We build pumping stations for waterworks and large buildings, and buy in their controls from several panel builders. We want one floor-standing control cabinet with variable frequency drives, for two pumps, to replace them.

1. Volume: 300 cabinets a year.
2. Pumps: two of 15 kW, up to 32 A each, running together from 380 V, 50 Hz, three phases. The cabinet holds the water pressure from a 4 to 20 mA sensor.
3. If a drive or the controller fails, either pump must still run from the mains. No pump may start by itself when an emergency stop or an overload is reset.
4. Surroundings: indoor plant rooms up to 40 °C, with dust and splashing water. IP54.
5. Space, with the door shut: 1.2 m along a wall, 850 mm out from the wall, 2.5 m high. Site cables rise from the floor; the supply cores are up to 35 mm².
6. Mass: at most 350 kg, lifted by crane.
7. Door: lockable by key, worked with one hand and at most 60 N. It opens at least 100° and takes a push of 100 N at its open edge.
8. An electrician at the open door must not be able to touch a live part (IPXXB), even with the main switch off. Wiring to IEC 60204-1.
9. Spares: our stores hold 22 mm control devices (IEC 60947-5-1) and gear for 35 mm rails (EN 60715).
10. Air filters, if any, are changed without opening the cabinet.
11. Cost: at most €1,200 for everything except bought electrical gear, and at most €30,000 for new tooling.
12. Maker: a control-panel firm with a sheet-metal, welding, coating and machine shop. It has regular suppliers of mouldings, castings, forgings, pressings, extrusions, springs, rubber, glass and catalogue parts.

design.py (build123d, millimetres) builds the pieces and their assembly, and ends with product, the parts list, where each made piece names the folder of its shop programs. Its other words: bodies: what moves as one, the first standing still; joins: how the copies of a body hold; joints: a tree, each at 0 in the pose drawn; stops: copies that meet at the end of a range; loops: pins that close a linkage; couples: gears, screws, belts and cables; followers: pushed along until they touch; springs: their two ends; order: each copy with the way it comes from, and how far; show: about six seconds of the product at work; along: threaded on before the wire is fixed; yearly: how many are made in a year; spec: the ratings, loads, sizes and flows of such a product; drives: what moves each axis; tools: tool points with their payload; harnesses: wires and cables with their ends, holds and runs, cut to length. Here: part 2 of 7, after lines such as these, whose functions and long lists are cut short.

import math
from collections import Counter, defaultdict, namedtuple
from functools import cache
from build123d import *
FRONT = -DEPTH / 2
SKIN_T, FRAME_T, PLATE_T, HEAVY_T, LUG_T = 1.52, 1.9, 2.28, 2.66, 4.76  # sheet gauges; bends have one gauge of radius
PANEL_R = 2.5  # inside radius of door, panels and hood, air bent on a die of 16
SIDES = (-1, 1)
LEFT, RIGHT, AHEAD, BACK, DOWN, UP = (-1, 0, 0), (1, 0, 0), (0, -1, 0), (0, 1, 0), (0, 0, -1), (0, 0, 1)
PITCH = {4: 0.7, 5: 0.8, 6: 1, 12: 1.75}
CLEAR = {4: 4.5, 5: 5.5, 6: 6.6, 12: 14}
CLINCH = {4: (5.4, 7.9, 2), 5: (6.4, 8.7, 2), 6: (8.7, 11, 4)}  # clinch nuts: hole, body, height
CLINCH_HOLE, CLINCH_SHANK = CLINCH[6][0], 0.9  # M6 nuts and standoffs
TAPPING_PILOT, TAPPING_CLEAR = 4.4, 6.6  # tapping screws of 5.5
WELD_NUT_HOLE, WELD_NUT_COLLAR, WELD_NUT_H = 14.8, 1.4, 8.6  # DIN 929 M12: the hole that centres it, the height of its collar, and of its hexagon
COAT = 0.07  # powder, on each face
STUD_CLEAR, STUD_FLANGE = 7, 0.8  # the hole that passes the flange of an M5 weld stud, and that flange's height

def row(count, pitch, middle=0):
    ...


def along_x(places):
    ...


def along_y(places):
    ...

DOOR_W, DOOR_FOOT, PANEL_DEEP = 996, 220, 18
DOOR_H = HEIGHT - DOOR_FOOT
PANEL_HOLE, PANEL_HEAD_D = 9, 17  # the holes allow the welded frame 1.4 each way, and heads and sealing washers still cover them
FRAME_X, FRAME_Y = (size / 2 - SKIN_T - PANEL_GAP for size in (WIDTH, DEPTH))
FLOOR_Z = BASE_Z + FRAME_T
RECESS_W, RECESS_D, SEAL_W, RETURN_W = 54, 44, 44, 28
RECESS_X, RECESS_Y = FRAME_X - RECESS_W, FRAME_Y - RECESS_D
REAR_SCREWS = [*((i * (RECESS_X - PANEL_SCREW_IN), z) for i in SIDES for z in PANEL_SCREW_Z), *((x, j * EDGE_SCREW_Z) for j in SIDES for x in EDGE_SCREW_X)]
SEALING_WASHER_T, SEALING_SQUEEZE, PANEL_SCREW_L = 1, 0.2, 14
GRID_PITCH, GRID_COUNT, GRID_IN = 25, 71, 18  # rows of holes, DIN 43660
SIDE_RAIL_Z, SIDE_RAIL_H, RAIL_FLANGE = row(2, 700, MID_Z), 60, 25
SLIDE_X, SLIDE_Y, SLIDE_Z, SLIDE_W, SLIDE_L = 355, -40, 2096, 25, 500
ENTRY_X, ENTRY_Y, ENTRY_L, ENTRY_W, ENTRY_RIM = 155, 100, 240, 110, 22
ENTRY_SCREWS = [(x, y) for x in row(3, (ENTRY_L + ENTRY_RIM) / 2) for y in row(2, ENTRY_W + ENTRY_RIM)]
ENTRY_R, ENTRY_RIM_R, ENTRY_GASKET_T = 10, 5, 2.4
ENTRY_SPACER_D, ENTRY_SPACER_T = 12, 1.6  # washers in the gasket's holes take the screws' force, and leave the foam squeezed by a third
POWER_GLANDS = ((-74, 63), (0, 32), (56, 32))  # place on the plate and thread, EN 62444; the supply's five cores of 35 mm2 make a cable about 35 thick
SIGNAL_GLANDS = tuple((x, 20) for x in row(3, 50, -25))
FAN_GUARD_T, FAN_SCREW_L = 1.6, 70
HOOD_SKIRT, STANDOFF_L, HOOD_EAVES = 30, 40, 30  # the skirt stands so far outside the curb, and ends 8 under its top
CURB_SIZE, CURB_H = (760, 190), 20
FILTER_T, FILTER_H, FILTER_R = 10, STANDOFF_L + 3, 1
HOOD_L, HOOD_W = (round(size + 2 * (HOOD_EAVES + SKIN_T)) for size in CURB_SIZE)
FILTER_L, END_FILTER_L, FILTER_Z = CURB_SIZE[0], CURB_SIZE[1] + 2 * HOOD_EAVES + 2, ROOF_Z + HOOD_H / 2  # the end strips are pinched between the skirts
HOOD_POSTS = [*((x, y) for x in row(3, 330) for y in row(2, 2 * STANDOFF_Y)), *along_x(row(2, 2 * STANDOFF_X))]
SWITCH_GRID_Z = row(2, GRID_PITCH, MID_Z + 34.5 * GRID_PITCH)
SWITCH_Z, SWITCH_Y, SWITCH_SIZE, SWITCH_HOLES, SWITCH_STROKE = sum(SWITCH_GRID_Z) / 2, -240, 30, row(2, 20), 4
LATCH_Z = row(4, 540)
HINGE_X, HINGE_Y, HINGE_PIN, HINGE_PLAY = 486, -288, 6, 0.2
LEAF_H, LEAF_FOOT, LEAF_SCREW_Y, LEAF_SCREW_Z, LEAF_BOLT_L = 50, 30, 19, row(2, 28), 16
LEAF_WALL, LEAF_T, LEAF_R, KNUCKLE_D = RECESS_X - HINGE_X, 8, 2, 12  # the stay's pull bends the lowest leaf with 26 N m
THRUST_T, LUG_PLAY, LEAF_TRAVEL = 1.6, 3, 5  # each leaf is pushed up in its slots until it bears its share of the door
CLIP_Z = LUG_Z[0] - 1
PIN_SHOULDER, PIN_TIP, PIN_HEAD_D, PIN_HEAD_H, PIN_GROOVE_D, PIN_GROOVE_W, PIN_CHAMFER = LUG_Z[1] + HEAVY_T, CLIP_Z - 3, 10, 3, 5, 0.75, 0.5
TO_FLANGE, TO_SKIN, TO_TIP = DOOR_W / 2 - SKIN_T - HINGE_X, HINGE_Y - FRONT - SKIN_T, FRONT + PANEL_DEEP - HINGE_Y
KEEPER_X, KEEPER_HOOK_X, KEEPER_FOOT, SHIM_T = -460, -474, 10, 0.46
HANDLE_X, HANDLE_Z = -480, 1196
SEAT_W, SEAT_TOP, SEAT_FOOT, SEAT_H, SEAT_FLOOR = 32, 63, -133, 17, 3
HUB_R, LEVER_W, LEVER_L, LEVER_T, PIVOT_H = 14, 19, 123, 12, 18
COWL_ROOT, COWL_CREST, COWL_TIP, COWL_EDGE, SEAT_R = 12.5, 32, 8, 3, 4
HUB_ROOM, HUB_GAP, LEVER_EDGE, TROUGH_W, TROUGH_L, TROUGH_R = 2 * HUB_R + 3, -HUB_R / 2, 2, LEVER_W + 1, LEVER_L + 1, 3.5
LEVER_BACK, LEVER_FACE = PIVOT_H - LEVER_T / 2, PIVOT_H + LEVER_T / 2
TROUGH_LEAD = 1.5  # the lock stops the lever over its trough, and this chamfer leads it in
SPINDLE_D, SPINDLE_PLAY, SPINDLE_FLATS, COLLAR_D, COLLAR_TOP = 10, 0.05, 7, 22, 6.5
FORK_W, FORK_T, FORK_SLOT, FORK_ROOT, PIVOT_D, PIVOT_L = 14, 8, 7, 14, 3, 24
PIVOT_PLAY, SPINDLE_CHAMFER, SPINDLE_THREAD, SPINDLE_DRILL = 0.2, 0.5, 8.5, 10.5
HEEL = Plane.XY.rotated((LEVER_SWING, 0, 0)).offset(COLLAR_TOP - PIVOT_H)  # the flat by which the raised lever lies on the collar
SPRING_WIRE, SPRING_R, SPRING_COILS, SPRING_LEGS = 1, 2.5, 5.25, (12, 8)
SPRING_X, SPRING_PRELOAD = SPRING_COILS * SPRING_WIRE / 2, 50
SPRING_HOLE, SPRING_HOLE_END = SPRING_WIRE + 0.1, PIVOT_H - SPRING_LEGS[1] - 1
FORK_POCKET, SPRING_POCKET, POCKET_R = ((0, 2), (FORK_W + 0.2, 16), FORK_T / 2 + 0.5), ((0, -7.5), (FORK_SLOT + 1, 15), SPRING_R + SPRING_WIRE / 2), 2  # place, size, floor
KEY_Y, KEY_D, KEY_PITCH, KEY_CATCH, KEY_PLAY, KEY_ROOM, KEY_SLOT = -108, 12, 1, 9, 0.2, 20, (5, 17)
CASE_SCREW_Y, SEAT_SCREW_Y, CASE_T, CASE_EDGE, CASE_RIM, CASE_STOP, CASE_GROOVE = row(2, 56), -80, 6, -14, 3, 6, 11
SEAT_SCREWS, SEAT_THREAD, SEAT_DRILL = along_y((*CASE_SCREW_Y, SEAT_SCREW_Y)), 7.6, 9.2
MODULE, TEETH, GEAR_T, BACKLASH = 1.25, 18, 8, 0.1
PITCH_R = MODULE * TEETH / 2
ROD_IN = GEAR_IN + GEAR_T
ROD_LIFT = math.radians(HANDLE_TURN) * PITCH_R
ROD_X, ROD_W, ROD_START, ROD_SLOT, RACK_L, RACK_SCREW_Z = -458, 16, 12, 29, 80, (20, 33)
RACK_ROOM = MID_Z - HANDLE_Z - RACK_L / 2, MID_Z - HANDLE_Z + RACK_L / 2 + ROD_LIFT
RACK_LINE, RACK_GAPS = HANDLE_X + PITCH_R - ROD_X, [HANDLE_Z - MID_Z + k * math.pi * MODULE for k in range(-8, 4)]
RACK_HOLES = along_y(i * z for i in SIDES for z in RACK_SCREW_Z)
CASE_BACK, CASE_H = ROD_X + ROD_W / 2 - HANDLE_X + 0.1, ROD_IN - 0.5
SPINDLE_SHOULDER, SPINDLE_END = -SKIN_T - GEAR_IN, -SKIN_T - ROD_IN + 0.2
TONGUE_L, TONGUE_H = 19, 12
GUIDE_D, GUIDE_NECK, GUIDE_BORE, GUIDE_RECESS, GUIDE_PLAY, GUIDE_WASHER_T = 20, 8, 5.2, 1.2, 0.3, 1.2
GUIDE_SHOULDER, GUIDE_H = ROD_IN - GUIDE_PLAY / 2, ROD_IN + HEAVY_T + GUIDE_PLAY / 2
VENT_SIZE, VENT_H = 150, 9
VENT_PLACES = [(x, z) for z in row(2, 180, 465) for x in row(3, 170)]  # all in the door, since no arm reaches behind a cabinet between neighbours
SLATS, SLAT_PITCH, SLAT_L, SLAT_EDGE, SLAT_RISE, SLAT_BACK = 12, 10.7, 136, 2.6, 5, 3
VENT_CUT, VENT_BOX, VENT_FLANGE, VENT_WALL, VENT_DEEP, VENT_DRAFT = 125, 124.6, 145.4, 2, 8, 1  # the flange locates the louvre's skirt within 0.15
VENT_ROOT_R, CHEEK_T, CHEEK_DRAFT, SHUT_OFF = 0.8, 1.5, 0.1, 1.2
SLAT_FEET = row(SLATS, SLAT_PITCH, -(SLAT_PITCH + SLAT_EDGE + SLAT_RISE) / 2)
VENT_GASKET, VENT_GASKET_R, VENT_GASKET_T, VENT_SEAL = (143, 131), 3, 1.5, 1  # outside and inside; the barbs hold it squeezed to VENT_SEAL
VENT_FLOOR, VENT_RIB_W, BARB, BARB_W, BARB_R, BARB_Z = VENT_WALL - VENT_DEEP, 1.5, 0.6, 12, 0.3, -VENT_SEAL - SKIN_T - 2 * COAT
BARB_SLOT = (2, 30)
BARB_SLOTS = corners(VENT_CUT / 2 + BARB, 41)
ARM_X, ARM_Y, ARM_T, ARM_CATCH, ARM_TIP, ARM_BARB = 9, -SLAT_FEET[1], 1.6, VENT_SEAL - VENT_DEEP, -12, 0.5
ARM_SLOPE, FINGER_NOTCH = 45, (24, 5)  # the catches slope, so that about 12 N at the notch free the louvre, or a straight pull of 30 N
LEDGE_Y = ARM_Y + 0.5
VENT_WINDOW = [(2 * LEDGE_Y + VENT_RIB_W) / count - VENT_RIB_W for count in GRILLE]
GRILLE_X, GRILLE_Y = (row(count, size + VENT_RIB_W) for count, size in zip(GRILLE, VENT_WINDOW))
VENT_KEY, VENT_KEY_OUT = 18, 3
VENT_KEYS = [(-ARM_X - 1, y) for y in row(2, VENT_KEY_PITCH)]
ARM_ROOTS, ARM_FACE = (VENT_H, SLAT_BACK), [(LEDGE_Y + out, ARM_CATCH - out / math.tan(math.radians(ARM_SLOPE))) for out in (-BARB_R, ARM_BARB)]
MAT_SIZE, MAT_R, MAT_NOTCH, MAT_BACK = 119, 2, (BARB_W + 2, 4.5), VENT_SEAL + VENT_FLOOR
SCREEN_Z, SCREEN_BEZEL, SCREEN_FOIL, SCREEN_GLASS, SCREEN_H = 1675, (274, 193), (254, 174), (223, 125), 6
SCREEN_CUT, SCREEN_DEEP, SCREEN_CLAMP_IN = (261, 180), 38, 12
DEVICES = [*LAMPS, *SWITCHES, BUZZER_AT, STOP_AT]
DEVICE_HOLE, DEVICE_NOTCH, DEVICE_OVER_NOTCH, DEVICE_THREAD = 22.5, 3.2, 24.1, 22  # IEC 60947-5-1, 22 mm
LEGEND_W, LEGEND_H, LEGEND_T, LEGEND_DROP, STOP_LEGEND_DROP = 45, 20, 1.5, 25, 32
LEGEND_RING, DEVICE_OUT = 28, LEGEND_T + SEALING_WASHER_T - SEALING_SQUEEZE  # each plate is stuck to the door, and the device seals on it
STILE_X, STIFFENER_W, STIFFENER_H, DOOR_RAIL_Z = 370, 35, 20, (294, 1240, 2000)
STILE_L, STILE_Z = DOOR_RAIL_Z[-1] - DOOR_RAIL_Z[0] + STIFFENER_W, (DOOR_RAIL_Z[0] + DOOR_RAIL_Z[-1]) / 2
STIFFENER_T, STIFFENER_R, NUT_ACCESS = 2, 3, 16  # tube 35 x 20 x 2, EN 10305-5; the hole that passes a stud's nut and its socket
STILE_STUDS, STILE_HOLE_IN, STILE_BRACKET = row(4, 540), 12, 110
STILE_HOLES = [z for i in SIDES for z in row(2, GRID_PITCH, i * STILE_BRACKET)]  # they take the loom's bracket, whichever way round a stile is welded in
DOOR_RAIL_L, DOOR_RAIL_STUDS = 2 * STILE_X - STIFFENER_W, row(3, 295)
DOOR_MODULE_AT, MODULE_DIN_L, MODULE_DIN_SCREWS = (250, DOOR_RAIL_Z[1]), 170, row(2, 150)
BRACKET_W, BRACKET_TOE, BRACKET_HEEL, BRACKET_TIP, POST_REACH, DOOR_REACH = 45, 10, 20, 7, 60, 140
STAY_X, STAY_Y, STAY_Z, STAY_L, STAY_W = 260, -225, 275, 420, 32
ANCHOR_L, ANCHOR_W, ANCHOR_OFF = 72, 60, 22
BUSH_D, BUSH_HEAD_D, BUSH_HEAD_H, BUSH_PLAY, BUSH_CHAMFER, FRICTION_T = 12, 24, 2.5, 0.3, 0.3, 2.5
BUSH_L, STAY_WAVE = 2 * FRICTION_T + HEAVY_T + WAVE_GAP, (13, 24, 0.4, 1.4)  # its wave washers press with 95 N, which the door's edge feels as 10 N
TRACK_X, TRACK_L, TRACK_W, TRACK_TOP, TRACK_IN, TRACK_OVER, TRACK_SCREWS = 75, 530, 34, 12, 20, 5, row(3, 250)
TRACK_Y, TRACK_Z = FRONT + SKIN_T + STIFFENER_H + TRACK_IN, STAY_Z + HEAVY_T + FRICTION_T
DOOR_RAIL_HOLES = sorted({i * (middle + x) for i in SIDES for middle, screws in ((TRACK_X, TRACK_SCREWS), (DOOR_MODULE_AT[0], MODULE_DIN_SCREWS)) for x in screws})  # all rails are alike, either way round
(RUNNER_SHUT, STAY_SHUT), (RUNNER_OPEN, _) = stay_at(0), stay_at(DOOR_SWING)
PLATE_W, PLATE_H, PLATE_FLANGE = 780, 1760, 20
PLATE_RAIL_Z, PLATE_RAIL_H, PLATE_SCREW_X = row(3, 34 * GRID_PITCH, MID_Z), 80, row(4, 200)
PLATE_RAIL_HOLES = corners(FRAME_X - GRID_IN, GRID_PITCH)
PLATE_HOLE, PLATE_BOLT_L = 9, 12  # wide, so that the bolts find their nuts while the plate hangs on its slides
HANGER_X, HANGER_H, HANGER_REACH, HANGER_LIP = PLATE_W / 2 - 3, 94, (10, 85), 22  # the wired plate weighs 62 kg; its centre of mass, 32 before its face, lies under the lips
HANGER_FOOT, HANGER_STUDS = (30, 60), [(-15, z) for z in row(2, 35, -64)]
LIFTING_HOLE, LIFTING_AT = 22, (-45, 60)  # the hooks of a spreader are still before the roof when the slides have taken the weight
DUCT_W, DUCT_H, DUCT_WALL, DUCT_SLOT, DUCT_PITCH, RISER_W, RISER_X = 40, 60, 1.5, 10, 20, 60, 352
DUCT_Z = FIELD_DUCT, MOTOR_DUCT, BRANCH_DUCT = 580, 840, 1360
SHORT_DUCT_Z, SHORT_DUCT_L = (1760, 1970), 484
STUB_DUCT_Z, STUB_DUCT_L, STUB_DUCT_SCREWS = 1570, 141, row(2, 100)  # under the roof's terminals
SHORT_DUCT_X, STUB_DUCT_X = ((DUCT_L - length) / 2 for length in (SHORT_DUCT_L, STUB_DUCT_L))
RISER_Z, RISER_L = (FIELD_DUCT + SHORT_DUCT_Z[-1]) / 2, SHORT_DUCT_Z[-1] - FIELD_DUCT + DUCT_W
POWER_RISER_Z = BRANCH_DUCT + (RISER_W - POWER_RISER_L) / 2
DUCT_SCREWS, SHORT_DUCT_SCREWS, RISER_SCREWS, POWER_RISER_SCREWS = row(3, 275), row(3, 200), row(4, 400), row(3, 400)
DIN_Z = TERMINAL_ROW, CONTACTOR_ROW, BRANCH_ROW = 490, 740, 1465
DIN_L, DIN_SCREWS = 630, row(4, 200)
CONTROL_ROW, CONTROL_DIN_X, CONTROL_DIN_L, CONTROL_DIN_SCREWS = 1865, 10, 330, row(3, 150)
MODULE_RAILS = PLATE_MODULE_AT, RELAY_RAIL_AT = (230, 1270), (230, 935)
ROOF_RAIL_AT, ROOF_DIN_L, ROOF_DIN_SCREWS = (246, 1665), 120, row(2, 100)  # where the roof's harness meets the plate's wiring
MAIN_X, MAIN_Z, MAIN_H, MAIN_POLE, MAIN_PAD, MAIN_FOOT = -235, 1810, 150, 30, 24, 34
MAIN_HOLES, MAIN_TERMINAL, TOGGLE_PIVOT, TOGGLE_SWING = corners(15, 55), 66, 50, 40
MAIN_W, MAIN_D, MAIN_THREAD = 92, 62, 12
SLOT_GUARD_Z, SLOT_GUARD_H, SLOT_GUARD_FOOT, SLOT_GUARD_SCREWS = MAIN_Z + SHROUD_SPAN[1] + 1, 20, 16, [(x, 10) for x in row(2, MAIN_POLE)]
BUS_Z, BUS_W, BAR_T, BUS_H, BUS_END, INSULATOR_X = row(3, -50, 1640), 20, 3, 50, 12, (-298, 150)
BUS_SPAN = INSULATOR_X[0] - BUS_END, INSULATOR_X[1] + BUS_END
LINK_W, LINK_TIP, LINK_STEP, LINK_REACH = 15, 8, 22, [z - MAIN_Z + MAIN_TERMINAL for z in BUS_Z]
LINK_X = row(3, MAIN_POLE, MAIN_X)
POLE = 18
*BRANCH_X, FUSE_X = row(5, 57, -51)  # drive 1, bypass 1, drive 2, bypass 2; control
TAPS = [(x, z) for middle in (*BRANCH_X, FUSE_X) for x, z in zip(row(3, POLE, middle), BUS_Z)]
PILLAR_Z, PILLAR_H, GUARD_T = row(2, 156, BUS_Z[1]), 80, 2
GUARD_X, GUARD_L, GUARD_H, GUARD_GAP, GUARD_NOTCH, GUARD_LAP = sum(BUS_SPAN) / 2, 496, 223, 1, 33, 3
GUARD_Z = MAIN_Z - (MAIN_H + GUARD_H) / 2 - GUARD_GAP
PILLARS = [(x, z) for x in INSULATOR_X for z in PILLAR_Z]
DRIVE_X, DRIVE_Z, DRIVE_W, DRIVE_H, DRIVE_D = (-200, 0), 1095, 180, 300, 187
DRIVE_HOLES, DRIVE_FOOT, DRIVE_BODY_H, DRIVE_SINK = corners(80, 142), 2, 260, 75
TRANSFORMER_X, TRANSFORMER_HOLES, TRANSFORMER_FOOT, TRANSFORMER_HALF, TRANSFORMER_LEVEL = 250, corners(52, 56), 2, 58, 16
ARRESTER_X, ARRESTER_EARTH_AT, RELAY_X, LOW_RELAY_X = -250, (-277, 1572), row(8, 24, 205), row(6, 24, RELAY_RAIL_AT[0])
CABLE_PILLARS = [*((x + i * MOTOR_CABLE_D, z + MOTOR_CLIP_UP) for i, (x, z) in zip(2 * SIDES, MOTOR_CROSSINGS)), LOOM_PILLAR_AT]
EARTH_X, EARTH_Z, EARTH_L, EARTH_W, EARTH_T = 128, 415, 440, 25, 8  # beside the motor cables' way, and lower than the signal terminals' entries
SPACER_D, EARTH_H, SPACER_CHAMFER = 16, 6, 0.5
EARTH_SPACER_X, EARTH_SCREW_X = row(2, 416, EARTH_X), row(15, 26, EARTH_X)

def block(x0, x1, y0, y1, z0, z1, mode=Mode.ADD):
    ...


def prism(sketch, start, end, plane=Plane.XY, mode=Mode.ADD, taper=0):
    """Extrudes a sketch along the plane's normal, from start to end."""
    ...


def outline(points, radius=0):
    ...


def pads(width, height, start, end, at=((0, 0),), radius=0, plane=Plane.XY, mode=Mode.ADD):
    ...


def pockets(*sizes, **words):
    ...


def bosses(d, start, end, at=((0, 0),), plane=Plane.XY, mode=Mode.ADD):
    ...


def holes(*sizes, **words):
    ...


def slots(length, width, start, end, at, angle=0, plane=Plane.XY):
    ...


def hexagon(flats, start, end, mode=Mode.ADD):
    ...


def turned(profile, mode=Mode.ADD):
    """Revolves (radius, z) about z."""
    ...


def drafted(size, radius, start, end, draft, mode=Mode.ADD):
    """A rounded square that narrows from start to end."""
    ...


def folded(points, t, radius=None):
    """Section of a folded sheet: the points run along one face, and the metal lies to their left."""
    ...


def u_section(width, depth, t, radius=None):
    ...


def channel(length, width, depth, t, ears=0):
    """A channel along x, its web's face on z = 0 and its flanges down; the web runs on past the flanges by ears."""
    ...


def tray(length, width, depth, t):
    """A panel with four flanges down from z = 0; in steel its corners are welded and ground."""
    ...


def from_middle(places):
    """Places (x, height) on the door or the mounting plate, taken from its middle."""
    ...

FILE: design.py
def make_rear_panel():
    with BuildPart() as p:
        tray(DOOR_W, DOOR_H, PANEL_DEEP, SKIN_T)
        holes(PANEL_HOLE, -SKIN_T, 0, REAR_SCREWS)
    return p.part


def make_fan_hood():  # the air leaves over the curb and under its skirts, where no splash finds a straight way in; it is unscrewed from outside for filters and fans
    with BuildPart() as p:
        tray(HOOD_L, HOOD_W, HOOD_SKIRT, SKIN_T)
        holes(PANEL_HOLE, -SKIN_T, 0, HOOD_POSTS)
    return p.part


def filter_strip(length):
    with BuildPart() as p:
        pads(length, FILTER_H, -FILTER_T / 2, FILTER_T / 2, radius=FILTER_R)
    return p.part


@cache
def make_hood_filter():  # against dust; it stands on edge outside the curb, so it drains onto the roof, on which the hood presses it
    return filter_strip(FILTER_L)


@cache
def make_hood_end_filter():
    return filter_strip(END_FILTER_L)


@cache
def make_fan_curb():  # half of the upstand that keeps the roof's water from the fans
    length, width = CURB_SIZE
    with BuildPart() as p:
        prism(u_section(length, width / 2, FRAME_T), 0, CURB_H)
    return p.part


def entry_cover(t, hole):
    pads(ENTRY_L + 2 * ENTRY_RIM, ENTRY_W + 2 * ENTRY_RIM, 0, t, radius=ENTRY_RIM_R)
    holes(hole, 0, t, ENTRY_SCREWS)


def gland_plate(glands):
    with BuildPart() as p:
        entry_cover(SKIN_T, TAPPING_CLEAR)
        for x, thread in glands:
            holes(thread + 0.4, 0, SKIN_T, [(x, 0)])
    return p.part


def make_power_gland_plate():
    return gland_plate(POWER_GLANDS)


def make_signal_gland_plate():
    return gland_plate(SIGNAL_GLANDS)


@cache
def make_gland_plate_gasket():
    with BuildPart() as p:
        entry_cover(ENTRY_GASKET_T, ENTRY_SPACER_D)
        pockets(ENTRY_L, ENTRY_W, 0, ENTRY_GASKET_T, radius=ENTRY_R)
    return p.part


def make_switch_bracket():  # the play of its screws sets the switch
    with BuildPart() as p:
        grid = GRID_IN - FRAME_Y - SWITCH_Y
        pads(20 - grid, 45, -PLATE_T, 0, [(grid / 2, 0)], radius=3)
        holes(TAPPING_CLEAR, -PLATE_T, 0, [(grid, z - SWITCH_Z) for z in SWITCH_GRID_Z])
        holes(CLINCH[4][0], -PLATE_T, 0, along_y(SWITCH_HOLES))
    return p.part


def loom_bracket(reach):
    """An angle; origin between the screws of its foot. Its arm ends short of the cable that its clip holds."""
    with BuildPart() as p:
        prism(folded([(-BRACKET_HEEL, reach + BRACKET_TIP), (-BRACKET_HEEL, 0), (BRACKET_TOE, 0)], FRAME_T), *row(2, BRACKET_W), Plane.XZ)
        fillet(p.edges().filter_by(Axis.X).group_by(Axis.Z)[-1] + p.edges().filter_by(Axis.Z).group_by(Axis.X)[-1], BRACKET_TIP)
        holes(TAPPING_CLEAR, 0, FRAME_T, along_y(row(2, GRID_PITCH)))
        holes(TAPPING_PILOT, -BRACKET_HEEL, 0, [(0, reach)], Plane.YZ)
    return p.part


@cache
def make_post_loom_bracket():
    return loom_bracket(POST_REACH)


def make_door_loom_bracket():
    return loom_bracket(DOOR_REACH)


# ---------------------------------------------------------------- door and hinges
def make_door():
    with BuildPart() as p:
        tray(DOOR_W, DOOR_H, PANEL_DEEP, SKIN_T)
        pockets(*SCREEN_CUT, -SKIN_T, 0, from_middle([(0, SCREEN_Z)]), radius=1)
        pockets(VENT_CUT, VENT_CUT, -SKIN_T, 0, from_middle(VENT_PLACES), radius=1)
        # 22 mm devices, IEC 60947-5-1, with the notch upward
        holes(DEVICE_HOLE, -SKIN_T, 0, from_middle(DEVICES))
        notch = DEVICE_OVER_NOTCH - DEVICE_HOLE / 2
        pockets(DEVICE_NOTCH, notch, -SKIN_T, 0, from_middle((x, z + notch / 2) for x, z in DEVICES))
        holes(SPINDLE_D + 2, -SKIN_T, 0, from_middle([(HANDLE_X, HANDLE_Z)]))
        holes(CLEAR[4], -SKIN_T, 0, from_middle((HANDLE_X, HANDLE_Z + y) for _, y in SEAT_SCREWS))
    return p.part


def stiffener(length):
    """A closed tube along x, from z = 0 down, which keeps the door from twisting."""
    middle = [(0, -STIFFENER_H / 2)]
    pads(STIFFENER_W, STIFFENER_H, -length / 2, length / 2, middle, STIFFENER_R, Plane.YZ)
    pockets(STIFFENER_W - 2 * STIFFENER_T, STIFFENER_H - 2 * STIFFENER_T, -length / 2, length / 2, middle, STIFFENER_R - STIFFENER_T, Plane.YZ)


@cache
def make_door_stile():  # stiles and rails are welded into a frame, which goes onto the door's studs
    with BuildPart() as p:
        stiffener(STILE_L)
        holes(STUD_CLEAR, -STIFFENER_T, 0, along_x(STILE_STUDS))
        holes(NUT_ACCESS, -STIFFENER_H, STIFFENER_T - STIFFENER_H, along_x(STILE_STUDS))
        holes(TAPPING_PILOT, -STIFFENER_W / 2, STIFFENER_W / 2, [(x, -STILE_HOLE_IN) for x in STILE_HOLES], Plane.XZ)
    return p.part


@cache
def make_door_rail():  # at top and foot, studs hold the skin to it against the gasket; its inner wall takes the stay's track or the DIN rail
    with BuildPart() as p:
        stiffener(DOOR_RAIL_L)
        holes(STUD_CLEAR, -STIFFENER_H, STIFFENER_T - STIFFENER_H, along_x(DOOR_RAIL_STUDS))
        holes(NUT_ACCESS, -STIFFENER_T, 0, along_x(DOOR_RAIL_STUDS))
        holes(TAPPING_PILOT, -STIFFENER_T, 0, along_x(DOOR_RAIL_HOLES))
    return p.part


def leaf_section():
    inner, half = LEAF_WALL + LEAF_T, LEAF_T / 2
    with BuildSketch() as s:
        Polygon((LEAF_WALL, -half), (0, -half), (0, half), (inner, half), (inner, LEAF_FOOT), (LEAF_WALL, LEAF_FOOT), align=None)
        Circle(KNUCKLE_D / 2)
        fillet(s.vertices().filter_by(lambda v: v.X < 0), LEAF_R)
    return s.sketch


@cache
def make_hinge_leaf():  # a length of extruded profile; origin on the pin's axis
    with BuildPart() as p:
        prism(leaf_section(), -LEAF_H / 2, LEAF_H / 2)
        holes(HINGE_PIN + HINGE_PLAY, -LEAF_H / 2, LEAF_H / 2)
        slots(CLEAR[6] + LEAF_TRAVEL, CLEAR[6], LEAF_WALL, LEAF_WALL + LEAF_T, [(LEAF_SCREW_Y, z) for z in LEAF_SCREW_Z], 90, Plane.YZ)
    return p.part


@cache
def make_hinge_lug():  # welded into the door's edge, where it also backs the flange; a jig holds all eight on one rod
    with BuildPart() as p:
        nip, heel, crown = PANEL_R + 0.5, -16, 8
        prism(outline([(heel, -TO_SKIN), (TO_FLANGE - nip, -TO_SKIN), (TO_FLANGE, nip - TO_SKIN), (TO_FLANGE, TO_TIP), (crown / 2, crown), (-crown, crown)]), 0, HEAVY_T)
        holes(HINGE_PIN + HINGE_PLAY, 0, HEAVY_T)
    return p.part


@cache
def make_hinge_pin():  # shouldered, with the groove of a DIN 6799 clip 5
    with BuildPart() as p:
        bosses(HINGE_PIN, PIN_TIP, PIN_SHOULDER)
        bosses(PIN_HEAD_D, PIN_SHOULDER, PIN_SHOULDER + PIN_HEAD_H)
        chamfer(p.edges().group_by(Axis.Z)[0], PIN_CHAMFER)
        turned([(PIN_GROOVE_D / 2, CLIP_Z), (HINGE_PIN, CLIP_Z), (HINGE_PIN, CLIP_Z + PIN_GROOVE_W), (PIN_GROOVE_D / 2, CLIP_Z + PIN_GROOVE_W)], Mode.SUBTRACT)
    return p.part


def make_stay_anchor():  # welded to the base over the sill; origin on the stay's pivot
    with BuildPart() as p:
        prism(u_section(ANCHOR_W, STAY_Z - FRICTION_T - FLOOR_Z, HEAVY_T), *row(2, ANCHOR_L, ANCHOR_OFF), Plane.XZ)
        holes(CLINCH_HOLE, -HEAVY_T, 0)
    return p.part


def make_door_stay():  # origin on its pivot
    with BuildPart() as p:
        with BuildSketch():
            with Locations((-STAY_L / 2, 0)):
                SlotCenterToCenter(STAY_L, STAY_W)
        extrude(amount=HEAVY_T)
        holes(BUSH_D + BUSH_PLAY, 0, HEAVY_T)
        holes(CLINCH_HOLE, 0, HEAVY_T, [(-STAY_L, 0)])
    return p.part


def make_stay_track():  # screwed to the door's lowest rail, which it stiffens; the end of its slot stops the door
    with BuildPart() as p:
        screws, near, far = DOOR_RAIL_Z[0] - TRACK_Z, RUNNER_OPEN + BUSH_D / 2, RUNNER_SHUT - BUSH_D / 2 - TRACK_OVER
        prism(folded([(-TRACK_IN, screws + TRACK_TOP), (-TRACK_IN, 0), (TRACK_W - TRACK_IN, 0)], HEAVY_T), -TRACK_L / 2, TRACK_L / 2, Plane.YZ)
        slots(near - far, BUSH_D + BUSH_PLAY, 0, HEAVY_T, [((near + far) / 2 - TRACK_X, 0)])
        holes(TAPPING_CLEAR, TRACK_IN - HEAVY_T, TRACK_IN, [(x, screws) for x in TRACK_SCREWS], Plane.XZ)
    return p.part


@cache
def make_stay_bush():  # screwed down tight; its length sets the squeeze of the wave washer that brakes the door
    with BuildPart() as p:
        bosses(BUSH_D, 0, BUSH_L)
        bosses(BUSH_HEAD_D, BUSH_L, BUSH_L + BUSH_HEAD_H)
        chamfer(p.edges().group_by(Axis.Z)[0] + p.edges().group_by(Axis.Z)[-1], BUSH_CHAMFER)
        holes(CLEAR[6], 0, BUSH_L + BUSH_HEAD_H)
    return p.part


# ---------------------------------------------------------------- swing handle and lock; y is up, z out of the door
def make_handle_seat():
    with BuildPart() as p:
        with BuildSketch(Plane.YZ):
            with BuildLine():
                Polyline((SEAT_TOP, COWL_TIP), (SEAT_TOP, 0), (COWL_ROOT, 0), (COWL_ROOT, LEVER_FACE), (COWL_CREST, LEVER_FACE))
                TangentArc((COWL_CREST, LEVER_FACE), (SEAT_TOP, COWL_TIP), tangent=(1, 0))
            make_face()
        extrude(amount=SEAT_W / 2, both=True)
        fillet([e for e in p.edges() if abs(e.center().X) > 1 and min(v.Z for v in e.vertices()) > 1], COWL_EDGE)
        pads(SEAT_W, 2 * COWL_ROOT - SEAT_FOOT, 0, SEAT_H, [(0, COWL_ROOT + SEAT_FOOT / 2)], radius=SEAT_R)
        # room for the lever: its hub turns in a round, its shaft folds into a trough
        holes(HUB_ROOM, SEAT_FLOOR, LEVER_FACE)
        block(-SEAT_W / 2, SEAT_W / 2, HUB_GAP, COWL_ROOT, SEAT_FLOOR, LEVER_FACE, Mode.SUBTRACT)
        pockets(TROUGH_W, TROUGH_L, LEVER_BACK, LEVER_FACE, [(0, -TROUGH_L / 2)], radius=TROUGH_R)
        with BuildPart(mode=Mode.SUBTRACT) as lead:
            pads(TROUGH_W + 2 * TROUGH_LEAD, TROUGH_L + 2 * TROUGH_LEAD, SEAT_H - TROUGH_LEAD, LEVER_FACE, [(0, -TROUGH_L / 2)], radius=TROUGH_R + TROUGH_LEAD)
            chamfer(lead.edges().group_by(Axis.Z)[0], TROUGH_LEAD)
        holes(SPINDLE_D, 0, SEAT_FLOOR)
        # the key's cam passes a slot and turns behind it
        slots(*KEY_SLOT[::-1], 0, LEVER_BACK, [(0, KEY_Y)], 90)
        holes(KEY_ROOM, 0, KEY_CATCH, [(0, KEY_Y)])
        holes(4, 0, SEAT_THREAD, SEAT_SCREWS)
        holes(4 - PITCH[4], 0, SEAT_DRILL, SEAT_SCREWS)
    return p.part


def lever_outline():
    with BuildSketch() as s:
        Circle(HUB_R)
        with Locations((0, -LEVER_L / 2)):
            RectangleRounded(LEVER_W, LEVER_L, 3)
        fillet(s.vertices().filter_by_position(Axis.Y, -HUB_R, -1), 8)
    return s.sketch


def make_handle_lever():  # origin on its pivot
    with BuildPart() as p:
        prism(lever_outline(), -LEVER_T / 2, LEVER_T / 2)
        fillet(p.edges().group_by(Axis.Z)[-1], LEVER_EDGE)
        # pockets for the fork and the spring's leg
        for at, size, floor in (FORK_POCKET, SPRING_POCKET):
            pockets(*size, -LEVER_T / 2, floor, [at], radius=POCKET_R)
        split(bisect_by=HEEL)
        holes(PIVOT_D, -HUB_R, HUB_R, plane=Plane.YZ)  # the spring pin, 3.2 when free, is closed to this size
        holes(KEY_D, -LEVER_T / 2, LEVER_T / 2, [(0, KEY_Y)])  # M12 x 1 for the key cylinder
    return p.part


def flats(play):
    """The spindle's drive end."""
    with BuildSketch() as s:
        Circle((SPINDLE_D - play) / 2)
        Rectangle(SPINDLE_D, SPINDLE_FLATS - play, mode=Mode.INTERSECT)
    return s.sketch


def make_handle_spindle():  # its collar is also the lever's stop
    with BuildPart() as p:
        bosses(COLLAR_D, SEAT_FLOOR, COLLAR_TOP)
        bosses(SPINDLE_D - SPINDLE_PLAY, SPINDLE_END, SEAT_FLOOR)
        chamfer(p.edges().group_by(Axis.Z)[0], SPINDLE_CHAMFER)
        pockets(SPINDLE_D, SPINDLE_D, SPINDLE_END, SPINDLE_SHOULDER, along_y(row(2, SPINDLE_FLATS - SPINDLE_PLAY + SPINDLE_D)))
        pads(FORK_W, FORK_T, COLLAR_TOP, PIVOT_H)
        bosses(FORK_T, -FORK_W / 2, FORK_W / 2, [(0, PIVOT_H)], Plane.YZ)
        pockets(FORK_SLOT, FORK_T, FORK_ROOT, LEVER_FACE)
        holes(PIVOT_D + PIVOT_PLAY, -FORK_W / 2, FORK_W / 2, [(0, PIVOT_H)], Plane.YZ)
        holes(SPRING_HOLE, SPRING_HOLE_END, FORK_ROOT, [(SPRING_X, SPRING_R)])
        holes(4, SPINDLE_END, SPINDLE_END + SPINDLE_THREAD)
        holes(4 - PITCH[4], SPINDLE_END, SPINDLE_END + SPINDLE_DRILL)
    return p.part


def make_lever_spring():  # a torsion spring, wound up as it is fitted; it throws the lever out
    with BuildPart() as p:
        half = SPRING_X + SPRING_WIRE / 2 + 0.02
        bosses(2 * SPRING_R + SPRING_WIRE + 0.02, -half, half, plane=Plane.YZ)
        holes(2 * SPRING_R - SPRING_WIRE - 0.02, -half, half, plane=Plane.YZ)
        bosses(SPRING_WIRE, 0, SPRING_LEGS[0], [(-SPRING_X, SPRING_R)], Plane.XZ)
        bosses(SPRING_WIRE, -SPRING_LEGS[1], 0, [(SPRING_X, SPRING_R)])
    return p.part


def make_lock_case():  # the spindle's inner bearing; its rim backs the rack, its end blocks stop it
    low, high = RACK_ROOM
    with BuildPart() as p:
        block(CASE_EDGE, CASE_BACK + CASE_RIM, low - CASE_STOP, high + CASE_STOP, -CASE_H, 0)
        fillet(p.edges().filter_by(Axis.Z), 2)
        block(CASE_EDGE, CASE_BACK, low, high, -CASE_H, -CASE_T, Mode.SUBTRACT)
        block(CASE_BACK - CASE_GROOVE, CASE_BACK, low - CASE_STOP, high + CASE_STOP, -CASE_H, -CASE_T, Mode.SUBTRACT)
        holes(SPINDLE_D, -CASE_T, 0)
        holes(CLEAR[4], -CASE_T, 0, along_y(CASE_SCREW_Y))
    return p.part


def make_lock_pinion():  # involute, 20 degrees
    base, root, tip = PITCH_R * math.cos(math.radians(20)), PITCH_R - 1.25 * MODULE, PITCH_R + MODULE

    def involute(r):
        return math.tan(math.acos(base / r)) - math.acos(base / r)

    half = (math.pi * MODULE / 2 - BACKLASH) / (2 * PITCH_R) + involute(PITCH_R)
    radii = [base + (tip - base) * (k / 5) ** 2 for k in range(6)]
    flank = [(r * math.cos(half - involute(r)), r * math.sin(half - involute(r))) for r in radii]
    other = [(x, -y) for x, y in flank]
    with BuildSketch() as tooth:
        with BuildLine():
            Spline(*other)
            ThreePointArc(other[-1], (tip, 0), flank[-1])
            Spline(*flank[::-1])
            Polyline(flank[0], (0, 0), other[0])
        make_face()
    with BuildPart() as p:
        with BuildSketch():
            Circle(root)
            with PolarLocations(0, TEETH):
                add(tooth.sketch)
        extrude(amount=-GEAR_T)
        prism(flats(0), -GEAR_T, 0, mode=Mode.SUBTRACT)
    return p.part


def make_lock_rack():
    slope, half = math.tan(math.radians(20)), math.pi * MODULE / 4
    with BuildPart() as p:
        block(RACK_LINE - MODULE, ROD_W / 2, -RACK_L / 2, RACK_L / 2, -GEAR_T, 0)
        with BuildSketch():
            with Locations(*[(RACK_LINE, y) for y in RACK_GAPS]):
                mouth, floor = half + MODULE * slope, half - 1.25 * MODULE * slope
                Polygon((-MODULE, -mouth), (1.25 * MODULE, -floor), (1.25 * MODULE, floor), (-MODULE, mouth), align=None)
        extrude(amount=-GEAR_T, mode=Mode.SUBTRACT)
        holes(4, -GEAR_T, 0, RACK_HOLES)
    return p.part


@cache
def make_lock_rod():  # its tongues drop behind the keepers
    with BuildPart() as p:
        latches = LATCH_Z[2:]
        end = latches[-1] + ROD_LIFT + 4
        with BuildSketch(Plane.XY.offset(-HEAVY_T / 2)) as s:
            with Locations((0, (ROD_START + end) / 2)):
                Rectangle(ROD_W, end - ROD_START)
            with Locations(*[(-TONGUE_L / 2, z) for z in latches]):
                Rectangle(TONGUE_L, TONGUE_H)
            fillet(s.vertices(), 2)
        extrude(amount=HEAVY_T)
        slots(ROD_SLOT, GUIDE_NECK + GUIDE_PLAY, -HEAVY_T, HEAVY_T, along_y(latches), 90)
        holes(CLEAR[4], -HEAVY_T, HEAVY_T, along_y(RACK_SCREW_Z))
    return p.part

@cache
def make_rod_guide():
    with BuildPart() as p:
        bosses(GUIDE_D, 0, GUIDE_SHOULDER)
        bosses(GUIDE_NECK, 0, GUIDE_H)
        holes(GUIDE_BORE, 0, GUIDE_H)
        holes(STUD_CLEAR, 0, GUIDE_RECESS)
    return p.part


@cache
def make_keeper():  # its ramp draws the door onto the gasket; origin between its screws
    with BuildPart() as p:
        hook, skin = KEEPER_HOOK_X - KEEPER_X, FRONT + SKIN_T + RECESS_Y + SHIM_T
        catch, top = skin + ROD_IN, ROD_LIFT - TONGUE_H / 2 - 1.5
        prism(folded([(KEEPER_FOOT, 0), (hook, 0), (hook, skin + 2)], HEAVY_T), -LEAF_H / 2, LEAF_H / 2)
        mouth = [(skin, top), (catch - 4, top), (catch, 0), (catch, -TONGUE_H / 2 - 2), (catch + 7, -TONGUE_H / 2 - 2), (catch + 7, LEAF_H), (skin, LEAF_H)]
        prism(outline(mouth, 1.5), hook, hook + HEAVY_T, Plane.YZ, Mode.SUBTRACT)
        holes(CLEAR[6], 0, HEAVY_T, along_y(LEAF_SCREW_Z), Plane.XZ)
    return p.part


@cache
def make_keeper_shim():  # one more or one less sets the squeeze of the door's gasket
    with BuildPart() as p:
        pads(2 * KEEPER_FOOT, LEAF_H, 0, SHIM_T, radius=2)
        holes(CLEAR[6], 0, SHIM_T, along_y(LEAF_SCREW_Z))
    return p.part


# ---------------------------------------------------------------- vents and legend plates
def slat_gap():
    """The opening over a slat; its ends are drafted both ways from the diagonal on which the mould's halves meet."""
    gap, deep = SLAT_PITCH - SLAT_EDGE, VENT_H - SLAT_BACK
    with BuildPart() as p:
        prism(outline([(SLAT_EDGE, VENT_H), (SLAT_EDGE + SLAT_RISE, SLAT_BACK), (SLAT_PITCH + SLAT_RISE, SLAT_BACK), (SLAT_PITCH, VENT_H)]), *row(2, VENT_SIZE), Plane.YZ)
        diagonal = Plane((0, SLAT_PITCH - SHUT_OFF, VENT_H), x_dir=RIGHT, z_dir=(0, SLAT_RISE + 2 * SHUT_OFF - gap, -deep))
        half = [(SLAT_L / 2 + 5 * CHEEK_DRAFT, -gap), (SLAT_L / 2, 0), (SLAT_L / 2 + 5 * CHEEK_DRAFT, gap)]
        prism(outline(half + [(-x, -y) for x, y in half]), -2 * gap, 2 * gap, diagonal, Mode.INTERSECT)
        fillet(p.edges().filter_by(Axis((0, 0, 0), (0, SLAT_RISE, -deep)), tolerance=5), VENT_ROOT_R)
    return p.part


def finger_notch():  # in the louvre's lower skirt: it is pulled off there, from outside, to change the mat
    half, high = FINGER_NOTCH[0] / 2, FINGER_NOTCH[1]
    with BuildPart() as p:
        prism(outline([(-half - 2, -high), (half + 2, -high), (half, high), (-half, high)], 2), *row(2, 4 * VENT_WALL, VENT_SIZE / 2), Plane.XZ)
    return p.part


@cache
def make_vent_louvre():
    with BuildPart() as p:
        under, end = VENT_H - VENT_WALL, SLAT_L / 2
        drafted(VENT_SIZE, 4, 0, VENT_H, 3)
        fillet(p.edges().group_by(Axis.Z)[-1], 1.25 * VENT_WALL)
        drafted(VENT_SIZE - 2 * VENT_WALL, 2, 0, under, 3, Mode.SUBTRACT)
        fillet(p.edges().filter_by_position(Axis.Z, under - 0.01, under + 0.01), VENT_WALL / 2)
        # the slats stand between two cheeks; they rise inward, and shed water
        foot, top, side = SLAT_FEET[0], SLAT_FEET[-1] + SLAT_PITCH - VENT_WALL, end + CHEEK_T
        with BuildPart() as slats:
            prism(outline([(foot, VENT_H), (foot + SLAT_RISE, SLAT_BACK), (top - CHEEK_DRAFT, SLAT_BACK), (top, VENT_H)]), *row(2, VENT_SIZE), Plane.YZ)
            prism(outline([(-side, VENT_H), (CHEEK_DRAFT - side, SLAT_BACK), (side - CHEEK_DRAFT, SLAT_BACK), (side, VENT_H)]), *row(2, VENT_SIZE), Plane.XZ, Mode.INTERSECT)
            fillet(slats.edges().group_by(Axis.Z)[1], VENT_ROOT_R)
        fillet(p.faces().filter_by(Plane.XY).sort_by(Axis.Z)[-2].inner_wires()[0].edges(), VENT_ROOT_R)
        with Locations(*along_y(SLAT_FEET)):
            add(slat_gap(), mode=Mode.SUBTRACT)
        # two arms snap under the frame's rim, off the middle, so that they fit one way up only
        left, right = row(2, BARB_W, ARM_X)
        for j, root in zip(SIDES, ARM_ROOTS):
            (throat, start), (crest, height) = ARM_FACE
            arm = [(ARM_Y - ARM_T, root), (ARM_Y, root), *ARM_FACE, (crest, height - 0.4), (ARM_Y - 0.2, ARM_TIP), (ARM_Y - ARM_T + 0.4, ARM_TIP)]
            with BuildPart():
                prism(outline([(j * y, z) for y, z in arm]), left, right, Plane.YZ)
                prism(outline([(left, root), (left + 0.4, ARM_TIP), (right - 0.4, ARM_TIP), (right, root)]), -end, end, Plane.XZ, Mode.INTERSECT)
            fillet([e for e in p.edges() if e.center().Z > 0 and abs(e.center().X - ARM_X) < BARB_W and 0.1 < ARM_Y - j * e.center().Y < ARM_T + 0.1], VENT_ROOT_R)
            fillet(p.edges().sort_by_distance((ARM_X, j * throat, start))[0], BARB_R)
        add(finger_notch(), mode=Mode.SUBTRACT)
    return p.part


def barb_slots():
    with BuildPart() as p:
        with BuildSketch(Plane.XY.offset(VENT_WALL)):
            with Locations(*BARB_SLOTS):
                RectangleRounded(*BARB_SLOT, 0.9)
        extrude(amount=BARB_Z - VENT_WALL, taper=VENT_DRAFT)
        fillet(p.edges().group_by(Axis.Z)[0], BARB_R)
    return p.part


@cache
def make_vent_frame():
    with BuildPart() as p:
        pads(VENT_FLANGE, VENT_FLANGE, 0, VENT_WALL, radius=2)
        drafted(VENT_BOX, 4, 0, -VENT_DEEP, VENT_DRAFT)
        fillet(p.faces().filter_by(Plane.XY).sort_by(Axis.Z)[1].inner_wires()[0].edges(), VENT_ROOT_R)
        fillet(p.edges().group_by(Axis.Z)[0], VENT_WALL + VENT_ROOT_R)
        drafted(VENT_BOX - 2 * VENT_WALL, 2, VENT_WALL, VENT_FLOOR, VENT_DRAFT, Mode.SUBTRACT)
        fillet(p.edges().filter_by_position(Axis.Z, VENT_FLOOR - 0.01, VENT_FLOOR + 0.01), VENT_ROOT_R)
        # the floor's grille backs the mat, and keeps fingers out while that is changed; its rim takes the louvre's arms, and two keys bar them if the louvre is turned
        with BuildSketch() as windows:
            with Locations(*[(x, y) for x in GRILLE_X for y in GRILLE_Y]):
                Rectangle(*VENT_WINDOW)
            with Locations(*along_x(GRILLE_X)):
                Rectangle(VENT_RIB_W, 2 * (LEDGE_Y - VENT_WINDOW[1]) - VENT_RIB_W, mode=Mode.SUBTRACT)
            with Locations(*VENT_KEYS):
                Rectangle(VENT_KEY, VENT_KEY, mode=Mode.SUBTRACT)
            fillet(windows.vertices(), 1.2)
        prism(windows.sketch, -VENT_DEEP, VENT_FLOOR, mode=Mode.SUBTRACT)
        # barbs catch behind the door; slots in the flange let their walls give
        edge, root = VENT_CUT / 2 + BARB, VENT_BOX / 2 - 0.5
        for x, y in BARB_SLOTS:
            barb = [(root, BARB_Z + BARB_R), (edge, BARB_Z + BARB_R), (edge, BARB_Z - 0.6), (root, VENT_FLOOR)]
            blended = [(root, -BARB_W), (edge, -BARB_W / 2), (edge, BARB_W / 2), (root, BARB_W)]
            with BuildPart():
                prism(outline([(math.copysign(u, x), z) for u, z in barb]), -y - BARB_W, BARB_W - y, Plane.XZ)
                prism(outline([(math.copysign(u, x), y + v) for u, v in blended]), -VENT_DEEP, 0, mode=Mode.INTERSECT)
        add(barb_slots(), mode=Mode.SUBTRACT)
    return p.part


@cache
def make_vent_gasket():
    outside, inside = VENT_GASKET
    with BuildPart() as p:
        pads(outside, outside, 0, VENT_GASKET_T, radius=VENT_GASKET_R)
        pockets(inside, inside, 0, VENT_GASKET_T, radius=VENT_GASKET_R)
    return p.part


@cache
def make_filter_mat():
    with BuildPart() as p:
        pads(MAT_SIZE, MAT_SIZE, MAT_BACK, SLAT_BACK, radius=MAT_R)
        pockets(MAT_NOTCH[0], 2 * MAT_NOTCH[1], MAT_BACK, SLAT_BACK, [(ARM_X, y) for y in row(2, MAT_SIZE)], radius=MAT_R)
    return p.part


def legend_plate(drop):
    with BuildPart() as p:
        bosses(LEGEND_RING, 0, LEGEND_T)
        pads(12, drop, 0, LEGEND_T, [(0, -drop / 2)])
        pads(LEGEND_W, LEGEND_H, 0, LEGEND_T, [(0, -drop)], radius=1.5)
        holes(DEVICE_HOLE, 0, LEGEND_T)
    return p.part


@cache
def make_legend_plate():
    return legend_plate(LEGEND_DROP)


def make_stop_legend_plate():
    return legend_plate(STOP_LEGEND_DROP)


# ---------------------------------------------------------------- mounting plate and copper; y is up, z out of the plate
DUCT_FIXINGS = ([(x, z) for z in DUCT_Z for x in DUCT_SCREWS] + [(SHORT_DUCT_X + x, z) for z in SHORT_DUCT_Z for x in SHORT_DUCT_SCREWS]
                + [(-RISER_X, POWER_RISER_Z + z) for z in POWER_RISER_SCREWS] + [(RISER_X, RISER_Z + z) for z in RISER_SCREWS]
                + [(STUB_DUCT_X + x, STUB_DUCT_Z) for x in STUB_DUCT_SCREWS])
DIN_FIXINGS = ([(x, z) for z in DIN_Z for x in DIN_SCREWS] + [(CONTROL_DIN_X + x, CONTROL_ROW) for x in CONTROL_DIN_SCREWS]
               + [(middle + x, z) for middle, z in MODULE_RAILS for x in MODULE_DIN_SCREWS] + [(ROOF_RAIL_AT[0] + x, ROOF_RAIL_AT[1]) for x in ROOF_DIN_SCREWS])
MAIN_FIXINGS = [(MAIN_X + x, MAIN_Z + z) for x, z in MAIN_HOLES]
SLOT_GUARD_FIXINGS = [(MAIN_X + x, SLOT_GUARD_Z + z) for x, z in SLOT_GUARD_SCREWS]
DRIVE_FIXINGS = [(middle + x, DRIVE_Z + z) for middle in DRIVE_X for x, z in DRIVE_HOLES]
TRANSFORMER_FIXINGS = [(TRANSFORMER_X + x, CONTROL_ROW + z) for x, z in TRANSFORMER_HOLES]
PLATE_FIXINGS = [(x, z) for z in PLATE_RAIL_Z for x in PLATE_SCREW_X]
HANGER_FIXINGS = [(i * (HANGER_X + x), SLIDE_Z + COAT + z) for i in SIDES for x, z in HANGER_STUDS]
INSULATORS = [(x, z) for z in BUS_Z for x in INSULATOR_X]
EARTH_SPACERS = [(x, EARTH_Z) for x in EARTH_SPACER_X]
FIXING_NUTS = {4: DUCT_FIXINGS + DIN_FIXINGS + MAIN_FIXINGS + SLOT_GUARD_FIXINGS, 5: DRIVE_FIXINGS + TRANSFORMER_FIXINGS + PILLARS}


def make_mounting_plate():
    with BuildPart() as p:
        edge, top = PLATE_W / 2, PLATE_FLANGE - PLATE_T
        prism(folded([(-edge, top), (-edge, -PLATE_T), (edge, -PLATE_T), (edge, top)], PLATE_T), -PLATE_H / 2, PLATE_H / 2, Plane.XZ)
        for d, places in FIXING_NUTS.items():
            holes(CLINCH[d][0], -PLATE_T, 0, from_middle(places))
        holes(PLATE_HOLE, -PLATE_T, 0, from_middle(PLATE_FIXINGS))
        holes(CLEAR[6], -PLATE_T, 0, from_middle(INSULATORS))
        holes(CLINCH_HOLE, -PLATE_T, 0, from_middle([*EARTH_SPACERS, ARRESTER_EARTH_AT, *CABLE_PILLARS]))
        holes(6, -PLATE_T, 0, from_middle(HANGER_FIXINGS))
    return p.part


def make_right_hanger():  # its foot lies on the plate, its lip on the slide; origin under the lip, in the plate's face
    width, height = HANGER_FOOT
    with BuildPart() as p:
        prism(folded([(-width, 0), (0, 0), (0, HANGER_REACH[1])], HEAVY_T), HANGER_H - height, HANGER_H, Plane.XZ)
        prism(folded([(0, -HANGER_H), (0, HEAVY_T), (-HANGER_LIP, HEAVY_T)], HEAVY_T), *HANGER_REACH)
        holes(CLEAR[6], 0, HEAVY_T, HANGER_STUDS)
        holes(LIFTING_HOLE, -HEAVY_T, 0, [LIFTING_AT], Plane.YZ)
    return p.part


def make_left_hanger():
    with BuildPart() as p:
        mirror(make_right_hanger(), Plane.YZ)
    return p.part


@cache
def make_plate_rail():
    with BuildPart() as p:
        channel(2 * (FRAME_X - 6), PLATE_RAIL_H, RAIL_FLANGE, FRAME_T, ears=RETURN_W)
        holes(TAPPING_CLEAR, -FRAME_T, 0, PLATE_RAIL_HOLES)
        holes(CLINCH_HOLE, -FRAME_T, 0, along_x(PLATE_SCREW_X))
    return p.part


def busbar_holes(phase):
    """Bolt holes at the insulators and the link, clinch nuts at the taps."""
    return {CLEAR[6]: along_x((*INSULATOR_X, LINK_X[phase])), CLINCH_HOLE: along_x(x for x, z in TAPS if z == BUS_Z[phase])}


def busbar(phase):
    with BuildPart() as p:
        block(*BUS_SPAN, -BUS_W / 2, BUS_W / 2, 0, BAR_T)
        for d, places in busbar_holes(phase).items():
            holes(d, 0, BAR_T, places)
    return p.part


def make_busbar_l1():
    return busbar(0)


def make_busbar_l2():
    return busbar(1)


def make_busbar_l3():
    return busbar(2)


def link(phase):
    """From the main breaker's terminal, behind the bars above, up to the back of its own bar."""
    bar = LINK_REACH[phase]
    with BuildPart() as p:
        rise = bar + LINK_STEP
        prism(folded([(bar - BUS_W / 2, BUS_H - BAR_T), (rise, BUS_H - BAR_T), (rise, MAIN_PAD), (LINK_TIP, MAIN_PAD)], BAR_T), -LINK_W / 2, LINK_W / 2, Plane.YZ)
        holes(CLEAR[6], 0, BUS_H)
        holes(CLINCH_HOLE, 0, BUS_H, [(0, bar)])
    return p.part


def make_link_l1():
    return link(0)


def make_link_l2():
    return link(1)


def make_link_l3():
    return link(2)


def make_bar_guard():  # a hood over bars, lugs and links, walled down to the plate: IPXXB
    branches = (BRANCH_X[0] + FUSE_X) / 2, FUSE_X - BRANCH_X[0] + 3 * POLE
    with BuildPart() as p:
        deep = PILLAR_H + GUARD_T
        tray(GUARD_L, GUARD_H, deep - GUARD_GAP, GUARD_T)
        holes(CLEAR[5], -GUARD_T, 0, [(x - GUARD_X, z - GUARD_Z) for x, z in PILLARS])
        # notches pass the links and the wires; the unit that they lead to stands before each
        for j, x, width in ((1, MAIN_X, MAIN_W), (-1, ARRESTER_X, 4 * POLE), (-1, *branches)):
            pockets(width - 2 * GUARD_LAP, 2 * GUARD_T, -deep, GUARD_NOTCH - deep, [(x - GUARD_X, j * GUARD_H / 2)])
    return p.part


def make_slot_guard():  # an angle that shuts the shroud's slots behind the live supply wires: IPXXB
    with BuildPart() as p:
        prism(folded([(0, SLOT_GUARD_H), (0, 0), (SLOT_GUARD_FOOT, 0)], GUARD_T), *row(2, MAIN_W), Plane.YZ)
        holes(CLEAR[4], 0, GUARD_T, SLOT_GUARD_SCREWS)
    return p.part


def make_earth_bar():
    with BuildPart() as p:
        pads(EARTH_L, EARTH_W, 0, EARTH_T, [(EARTH_X, 0)])
        holes(CLEAR[6], 0, EARTH_T, along_x(EARTH_SPACER_X))
        holes(6, 0, EARTH_T, along_x(EARTH_SCREW_X))
    return p.part


@cache
def make_earth_spacer():  # bonds the bar to the plate
    with BuildPart() as p:
        bosses(SPACER_D, 0, EARTH_H)
        chamfer(p.edges().filter_by(GeomType.CIRCLE), SPACER_CHAMFER)
        holes(CLEAR[6], 0, EARTH_H)
    return p.part


# ---------------------------------------------------------------- bought fasteners and fittings
@cache
def make_pan_screw(d, length):
    across, high = {4: (8, 3.1), 5: (9.5, 3.7), 5.5: (10.4, 4.56), 6: (12, 4.6)}[d]
    point, tip = (4.4, 0.55) if d == 5.5 else (0.5, d / 2 - 0.5)
    with BuildPart() as p:
        bosses(across, 0, high)
        fillet(p.edges().group_by(Axis.Z)[-1], high * 0.6)
        turned([(0, 0), (0, -length), (tip, -length), (d / 2, point - length), (d / 2, 0)])
        pockets(d, d / 5, high / 2, high)
        pockets(d / 5, d, high / 2, high)
    return p.part


@cache
def make_panel_screw():
    with BuildPart() as p:
        bosses(PANEL_HEAD_D, 0, 1.5)
        fillet(p.edges().group_by(Axis.Z)[-1], 0.8)
        bosses(6, -PANEL_SCREW_L, 0)
        hexagon(3, -1.5, 1.5, Mode.SUBTRACT)
    return p.part


@cache
def make_fan_screw():
    with BuildPart() as p:
        bosses(7, 0, 4)
        bosses(4, -FAN_SCREW_L, 0)
        hexagon(3, 1.8, 4, Mode.SUBTRACT)
    return p.part


@cache
def make_hex_bolt(d, length):
    across, high = {6: (10, 4), 12: (18, 7.5)}[d]
    with BuildPart() as p:
        hexagon(across, 0, high)
        bosses(d, -length, 0)
    return p.part


@cache
def make_flange_bolt(length):
    with BuildPart() as p:
        hexagon(10, 0, 6)
        bosses(14.2, 0, 1.1)
        bosses(6, -length, 0)
    return p.part


@cache
def make_weld_nut():  # DIN 929 M12
    with BuildPart() as p:
        hexagon(19, 0, WELD_NUT_H)
        bosses(WELD_NUT_HOLE - 0.15, -WELD_NUT_COLLAR, 0)
        holes(12, -WELD_NUT_COLLAR, WELD_NUT_H)
    return p.part
